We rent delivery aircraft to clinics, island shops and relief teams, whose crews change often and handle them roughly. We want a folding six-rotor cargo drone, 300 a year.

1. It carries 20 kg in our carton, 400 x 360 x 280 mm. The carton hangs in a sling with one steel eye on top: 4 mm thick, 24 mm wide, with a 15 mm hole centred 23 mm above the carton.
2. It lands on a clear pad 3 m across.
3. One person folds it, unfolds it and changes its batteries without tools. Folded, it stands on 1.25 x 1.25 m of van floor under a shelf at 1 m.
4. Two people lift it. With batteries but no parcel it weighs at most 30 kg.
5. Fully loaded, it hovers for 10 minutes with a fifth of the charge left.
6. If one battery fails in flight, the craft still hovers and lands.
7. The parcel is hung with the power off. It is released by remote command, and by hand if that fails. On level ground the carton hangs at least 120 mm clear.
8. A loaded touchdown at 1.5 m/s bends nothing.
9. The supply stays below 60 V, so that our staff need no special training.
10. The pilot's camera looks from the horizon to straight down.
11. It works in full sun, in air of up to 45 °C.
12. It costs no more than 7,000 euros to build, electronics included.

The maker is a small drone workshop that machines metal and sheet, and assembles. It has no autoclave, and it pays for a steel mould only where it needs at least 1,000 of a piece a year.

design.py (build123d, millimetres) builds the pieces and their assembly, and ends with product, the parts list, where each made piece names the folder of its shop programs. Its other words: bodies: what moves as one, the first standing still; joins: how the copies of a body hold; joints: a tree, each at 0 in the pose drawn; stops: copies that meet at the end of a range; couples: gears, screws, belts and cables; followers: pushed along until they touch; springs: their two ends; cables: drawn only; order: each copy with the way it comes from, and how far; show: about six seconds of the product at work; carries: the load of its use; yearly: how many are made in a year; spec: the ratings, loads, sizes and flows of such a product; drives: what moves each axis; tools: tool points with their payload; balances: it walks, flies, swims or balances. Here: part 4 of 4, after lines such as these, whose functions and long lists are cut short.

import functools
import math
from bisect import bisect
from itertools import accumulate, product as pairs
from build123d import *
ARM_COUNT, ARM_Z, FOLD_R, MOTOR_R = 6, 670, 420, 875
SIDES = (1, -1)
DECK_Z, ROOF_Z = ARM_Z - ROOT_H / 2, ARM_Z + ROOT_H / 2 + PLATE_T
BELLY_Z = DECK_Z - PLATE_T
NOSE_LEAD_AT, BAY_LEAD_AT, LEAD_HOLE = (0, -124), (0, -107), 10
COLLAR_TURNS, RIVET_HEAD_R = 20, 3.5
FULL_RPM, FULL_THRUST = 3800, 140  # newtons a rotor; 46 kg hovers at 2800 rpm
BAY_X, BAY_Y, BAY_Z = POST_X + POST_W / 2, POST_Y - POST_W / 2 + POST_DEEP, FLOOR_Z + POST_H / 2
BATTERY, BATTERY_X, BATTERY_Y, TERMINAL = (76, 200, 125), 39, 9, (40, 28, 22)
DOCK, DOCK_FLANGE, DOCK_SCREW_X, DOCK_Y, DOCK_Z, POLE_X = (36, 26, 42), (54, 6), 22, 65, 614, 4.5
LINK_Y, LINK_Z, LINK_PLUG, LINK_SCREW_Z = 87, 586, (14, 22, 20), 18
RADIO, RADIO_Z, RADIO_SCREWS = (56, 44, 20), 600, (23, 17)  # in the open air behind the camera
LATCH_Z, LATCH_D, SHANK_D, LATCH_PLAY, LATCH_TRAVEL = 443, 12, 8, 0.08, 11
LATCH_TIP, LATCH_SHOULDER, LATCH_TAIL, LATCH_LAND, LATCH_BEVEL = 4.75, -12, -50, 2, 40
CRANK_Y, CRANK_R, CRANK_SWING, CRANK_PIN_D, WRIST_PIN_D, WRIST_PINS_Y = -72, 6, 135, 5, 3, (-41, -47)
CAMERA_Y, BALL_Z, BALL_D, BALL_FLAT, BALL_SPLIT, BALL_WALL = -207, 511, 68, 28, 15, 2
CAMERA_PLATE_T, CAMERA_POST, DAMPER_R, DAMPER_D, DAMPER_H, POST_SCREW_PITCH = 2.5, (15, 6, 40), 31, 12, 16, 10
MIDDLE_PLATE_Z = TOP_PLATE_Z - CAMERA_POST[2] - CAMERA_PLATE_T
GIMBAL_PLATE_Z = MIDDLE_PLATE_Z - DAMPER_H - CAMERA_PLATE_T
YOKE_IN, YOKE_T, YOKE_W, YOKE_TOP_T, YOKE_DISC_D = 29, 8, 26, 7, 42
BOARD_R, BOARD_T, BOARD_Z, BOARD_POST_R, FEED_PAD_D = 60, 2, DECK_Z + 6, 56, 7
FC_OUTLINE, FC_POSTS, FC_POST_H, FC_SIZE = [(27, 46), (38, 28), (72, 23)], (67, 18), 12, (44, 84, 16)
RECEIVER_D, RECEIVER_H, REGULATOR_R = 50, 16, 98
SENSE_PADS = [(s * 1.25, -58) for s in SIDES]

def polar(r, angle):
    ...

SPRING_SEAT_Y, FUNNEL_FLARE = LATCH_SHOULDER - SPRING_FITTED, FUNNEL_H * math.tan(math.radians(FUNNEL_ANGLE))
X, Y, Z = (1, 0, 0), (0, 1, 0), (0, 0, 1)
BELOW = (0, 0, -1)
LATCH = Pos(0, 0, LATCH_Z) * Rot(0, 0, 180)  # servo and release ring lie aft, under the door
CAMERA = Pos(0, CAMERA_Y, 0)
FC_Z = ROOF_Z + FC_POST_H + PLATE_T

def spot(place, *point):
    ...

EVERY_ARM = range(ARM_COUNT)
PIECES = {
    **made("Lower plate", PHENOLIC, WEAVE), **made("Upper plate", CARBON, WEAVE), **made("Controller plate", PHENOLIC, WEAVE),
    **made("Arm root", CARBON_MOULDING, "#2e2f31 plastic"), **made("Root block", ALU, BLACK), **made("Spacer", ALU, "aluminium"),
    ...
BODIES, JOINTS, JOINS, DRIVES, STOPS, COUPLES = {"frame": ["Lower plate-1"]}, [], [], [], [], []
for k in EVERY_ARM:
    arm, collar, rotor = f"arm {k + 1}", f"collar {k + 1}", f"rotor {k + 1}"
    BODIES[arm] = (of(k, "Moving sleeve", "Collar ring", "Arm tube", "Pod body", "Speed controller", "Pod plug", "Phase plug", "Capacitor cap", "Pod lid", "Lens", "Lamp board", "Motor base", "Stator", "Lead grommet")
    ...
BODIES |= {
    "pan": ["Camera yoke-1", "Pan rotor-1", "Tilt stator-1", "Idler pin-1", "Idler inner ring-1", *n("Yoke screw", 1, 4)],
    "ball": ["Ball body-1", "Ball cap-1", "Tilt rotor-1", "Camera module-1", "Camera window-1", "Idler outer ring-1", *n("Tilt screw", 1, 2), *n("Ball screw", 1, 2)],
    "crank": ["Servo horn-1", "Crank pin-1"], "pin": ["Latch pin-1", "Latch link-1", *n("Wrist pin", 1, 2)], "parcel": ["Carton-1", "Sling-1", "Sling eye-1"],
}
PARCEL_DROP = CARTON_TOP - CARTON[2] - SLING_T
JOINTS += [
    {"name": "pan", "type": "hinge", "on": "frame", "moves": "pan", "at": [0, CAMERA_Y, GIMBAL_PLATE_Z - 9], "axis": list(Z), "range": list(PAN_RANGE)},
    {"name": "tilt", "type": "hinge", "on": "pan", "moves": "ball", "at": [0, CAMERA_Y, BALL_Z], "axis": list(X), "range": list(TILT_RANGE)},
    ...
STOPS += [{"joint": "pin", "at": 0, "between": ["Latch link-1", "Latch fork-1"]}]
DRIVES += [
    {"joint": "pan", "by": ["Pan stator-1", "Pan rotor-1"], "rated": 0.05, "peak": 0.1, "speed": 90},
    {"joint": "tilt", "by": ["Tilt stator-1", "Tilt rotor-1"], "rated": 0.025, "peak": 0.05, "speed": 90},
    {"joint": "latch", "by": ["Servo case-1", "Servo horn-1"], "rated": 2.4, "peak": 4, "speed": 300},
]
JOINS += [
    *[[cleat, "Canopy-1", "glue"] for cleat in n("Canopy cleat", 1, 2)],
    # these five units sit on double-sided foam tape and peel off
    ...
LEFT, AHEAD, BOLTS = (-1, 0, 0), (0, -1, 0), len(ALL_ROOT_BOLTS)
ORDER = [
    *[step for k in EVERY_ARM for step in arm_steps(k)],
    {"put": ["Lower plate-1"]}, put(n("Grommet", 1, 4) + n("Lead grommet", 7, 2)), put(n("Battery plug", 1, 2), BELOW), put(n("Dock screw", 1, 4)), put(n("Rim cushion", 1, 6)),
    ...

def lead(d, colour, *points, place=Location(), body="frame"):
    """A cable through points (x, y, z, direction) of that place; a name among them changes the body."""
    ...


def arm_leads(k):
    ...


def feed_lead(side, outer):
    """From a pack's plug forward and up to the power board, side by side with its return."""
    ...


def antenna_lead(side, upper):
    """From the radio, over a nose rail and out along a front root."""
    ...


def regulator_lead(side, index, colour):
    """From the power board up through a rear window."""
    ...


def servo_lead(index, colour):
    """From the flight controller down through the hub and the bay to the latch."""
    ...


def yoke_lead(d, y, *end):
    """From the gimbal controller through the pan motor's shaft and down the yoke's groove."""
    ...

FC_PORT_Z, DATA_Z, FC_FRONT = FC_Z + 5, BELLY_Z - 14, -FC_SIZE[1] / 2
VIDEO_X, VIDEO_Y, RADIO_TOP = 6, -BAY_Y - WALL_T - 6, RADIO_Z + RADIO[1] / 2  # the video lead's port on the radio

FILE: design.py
# Supply rails
#   44.4 V: two 12S packs in parallel, each through its own 175 A fuse, switch, 250 A plug and pair of 6 AWG leads to the power board. Either pack alone bears a hover.
#     125 A hovering, 315 A at full thrust, and 370 A (185 a pack) for seconds at the drives' peak.
#     With one pack gone, the flight controller caps the total at 160 A, below the other's fuse.
#     Six XT90 sockets, each behind an 80 A fuse, feed the motor controllers (61 A at most, rated 80) over 10 AWG and the 70 A pod plugs; each controller drives its motor's three phases and its lamp (12 V, 0.12 A).
#   5.3 V, 6 A: regulator on the power board's right pads, behind a 5 A fuse; flight controller, and through it the satellite receiver.
#   12 V, 6 A: regulator on the left pads, behind a 5 A fuse, to the flight controller's servo rail; from there radio, latch servo and gimbal controller, which drives pan, tilt and camera.
# The packs report cell voltages, current and temperature over CAN, and a divider on the power board gives the flight controller the rail's voltage.
# Each motor controller has its signal lead from the flight controller. The motors start only when armed, and a radio switch cuts them.
# The red plug closes the loop that holds both packs' switches on: pulling it cuts everything, and packs are changed and parcels hung with it out.
CABLES = [
    *[cable for k in EVERY_ARM for cable in arm_leads(k)],
    *[feed_lead(side, outer) for side, outer in pairs(SIDES, SIDES)],
    lead(2.5, "grey", (-BAY_X + 6, LINK_Y - 10, LINK_Z + 5, AHEAD), (-BAY_X + 6, DOCK_Y, LINK_Z + 17, Z), (-BAY_X + 6, DOCK_Y, DATA_Z - 12, Z), (-BAY_X + 18, DOCK_Y, DATA_Z, X), (-BATTERY_X - DOCK[0] / 2, DOCK_Y, DATA_Z, X)),
    lead(2.5, "grey", (DOCK[0] / 2 - BATTERY_X, DOCK_Y, DATA_Z, X), (BATTERY_X - DOCK[0] / 2, DOCK_Y, DATA_Z, X)),
    *[lead(1.2, colour, (x, y, BOARD_Z + BOARD_T, Z), (x - 8, y, FC_PORT_Z - 10, Z), (x - 8, y + 10, FC_PORT_Z, Y), (x - 8, FC_FRONT, FC_PORT_Z, Y)) for (x, y), colour in zip(SENSE_PADS, ("yellow", "black"))],
    *[regulator_lead(side, index, colour) for side in SIDES for index, colour in enumerate(("red", "black"))],
    *[lead(3, "black", (side * x, y, ROOF_Z + 9, (-side * 0.87, -0.5, 0)), (side * 46, 28, FC_PORT_Z, (-side * 0.87, -0.5, 0)), (side * FC_SIZE[0] / 2, 18, FC_PORT_Z, (-side, 0, 0)))
      for x, y in [polar(REGULATOR_R - 21, 30)] for side in SIDES],
    lead(3, "black", (0, -FC_FRONT, FC_PORT_Z - 1, Y), (0, 10 - FC_FRONT, FC_PORT_Z + 9, Z), (0, -FC_FRONT, FC_PORT_Z + 19, AHEAD), (0, RECEIVER_D / 2, FC_PORT_Z + 19, AHEAD)),
    *[lead(3, "black", (x, FC_FRONT, FC_Z + 10, AHEAD), (x, NOSE_LEAD_AT[1] + 14, FC_Z + 10, AHEAD), (x, NOSE_LEAD_AT[1], FC_Z - 4, BELOW), (x, NOSE_LEAD_AT[1], BELLY_Z - 5, BELOW), *end)
      for x, end in ((-1.6, [(-1.6, NOSE_LEAD_AT[1], RADIO_Z + RADIO[1] / 2, BELOW)]), (1.6, [(1.6, NOSE_LEAD_AT[1] - 13, 627, (0, -1, -0.4)), (0, CAMERA_Y + 32, 610, AHEAD), (0, CAMERA_Y + 19, 610, AHEAD)]))],
    lead(3, "black", (VIDEO_X, VIDEO_Y, RADIO_TOP, Z), (VIDEO_X, VIDEO_Y - 10, RADIO_TOP + 10, AHEAD), (VIDEO_X, CAMERA_Y + 32, 610, AHEAD), (VIDEO_X, CAMERA_Y + 19, 610, AHEAD)),
    *[servo_lead(index, colour) for index, colour in enumerate(("brown", "red", "orange"))],
    lead(2.5, "grey", (17, -FC_SIZE[1] / 2, FC_Z + 6, AHEAD), (28, -60, FC_Z + 2, (0.7, -1, -0.7)), (34, -70, ROOF_Z, BELOW), (20, -88, 678, (-0.6, -0.8, -0.3)), (1.5, BAY_LEAD_AT[1], 655, BELOW),
         (1.5, BAY_LEAD_AT[1], BELLY_Z - 1, BELOW), (5, BAY_LEAD_AT[1] + 12, DATA_Z, (0.3, 1, 0)), (BATTERY_X + 12, 0, DATA_Z, Y), (BATTERY_X + 12, DOCK_Y - DOCK[1] / 2, DATA_Z, Y)),
    *[antenna_lead(side, upper) for side in SIDES for upper in (True, False)],
    *[lead(0.9, "black", (*at, MIDDLE_PLATE_Z + CAMERA_PLATE_T, BELOW), (*at, GIMBAL_PLATE_Z, BELOW), place=CAMERA) for at in (polar(3.9, angle) for angle in (-20, 0, 20))],
    yoke_lead(1.6, 0, (-32.5, 0, BALL_Z + 6, BELOW), (-26.5, 0, BALL_Z, X), "ball", (-13, 0, BALL_Z, X)),
    *[yoke_lead(0.7, s * 1.3, (-32.5, s * 1.3, BALL_Z + 12, BELOW), (-YOKE_IN, s * 1.3, BALL_Z + 8.5, X)) for s in SIDES],
]

spin = lambda turns: {f"rotor {k + 1}": 360 * turns for k in EVERY_ARM}
SHOW = [
    {"light": True, "seconds": 0.2},
    {"move": {**spin(4), "pan": 60, "tilt": 30}, "seconds": 1.5, "steady": True},
    {"move": {**spin(8), "pan": -100, "tilt": 85}, "seconds": 1.5, "steady": True},
    {"move": {**spin(9), "latch": CRANK_SWING}, "seconds": 0.5, "steady": True},
    {"move": {**spin(11), "parcel": PARCEL_DROP, "pan": 0, "tilt": 0}, "seconds": 1},
    {"move": {**{f"blade {b + 1}": 90 if b % 2 == 0 else -90 for b in range(2 * ARM_COUNT)}, **{f"lock {k + 1}.turn": 360 * COLLAR_TURNS for k in EVERY_ARM}}, "seconds": 1},
    {"move": {f"fold {k + 1}": 90 for k in EVERY_ARM}, "seconds": 1.3},
]

product = {
    "name": "Folding cargo hexacopter",
    "yearly": 300,
    "pieces": PIECES, "bodies": BODIES, "joins": JOINS, "joints": JOINTS, "stops": STOPS, "couples": COUPLES, "drives": DRIVES,
    "followers": [{"joint": "pin", "between": ["Latch link-1", "Crank pin-1"], "toward": -1}],
    "springs": [{"copy": "Latch spring-1", "from": ["frame", spot(LATCH, 0, SPRING_SEAT_Y, 0)], "to": ["pin", spot(LATCH, 0, LATCH_SHOULDER, 0)]}],
    "tools": [{"on": "Latch fork-1", "at": [0, 0, LATCH_Z], "payload_kg": 20}],
    "carries": [{"on": ["Latch pin-1"], "newtons": 200}],
    "balances": True,
    "cables": CABLES, "order": ORDER, "show": SHOW,
    "spec": {
        "grams": 24000,
        "volts": 44.4,
        "loads": [{"on": "Motor bell-1", "newtons": FULL_THRUST, "way": list(Z)}],
        "work": [{"drive": "latch", "by": "motor", "out": "pin", "travel": 10, "newtons": 220, "rated": 2400}],  # the bolt is drawn dry from under a full load
    },
}
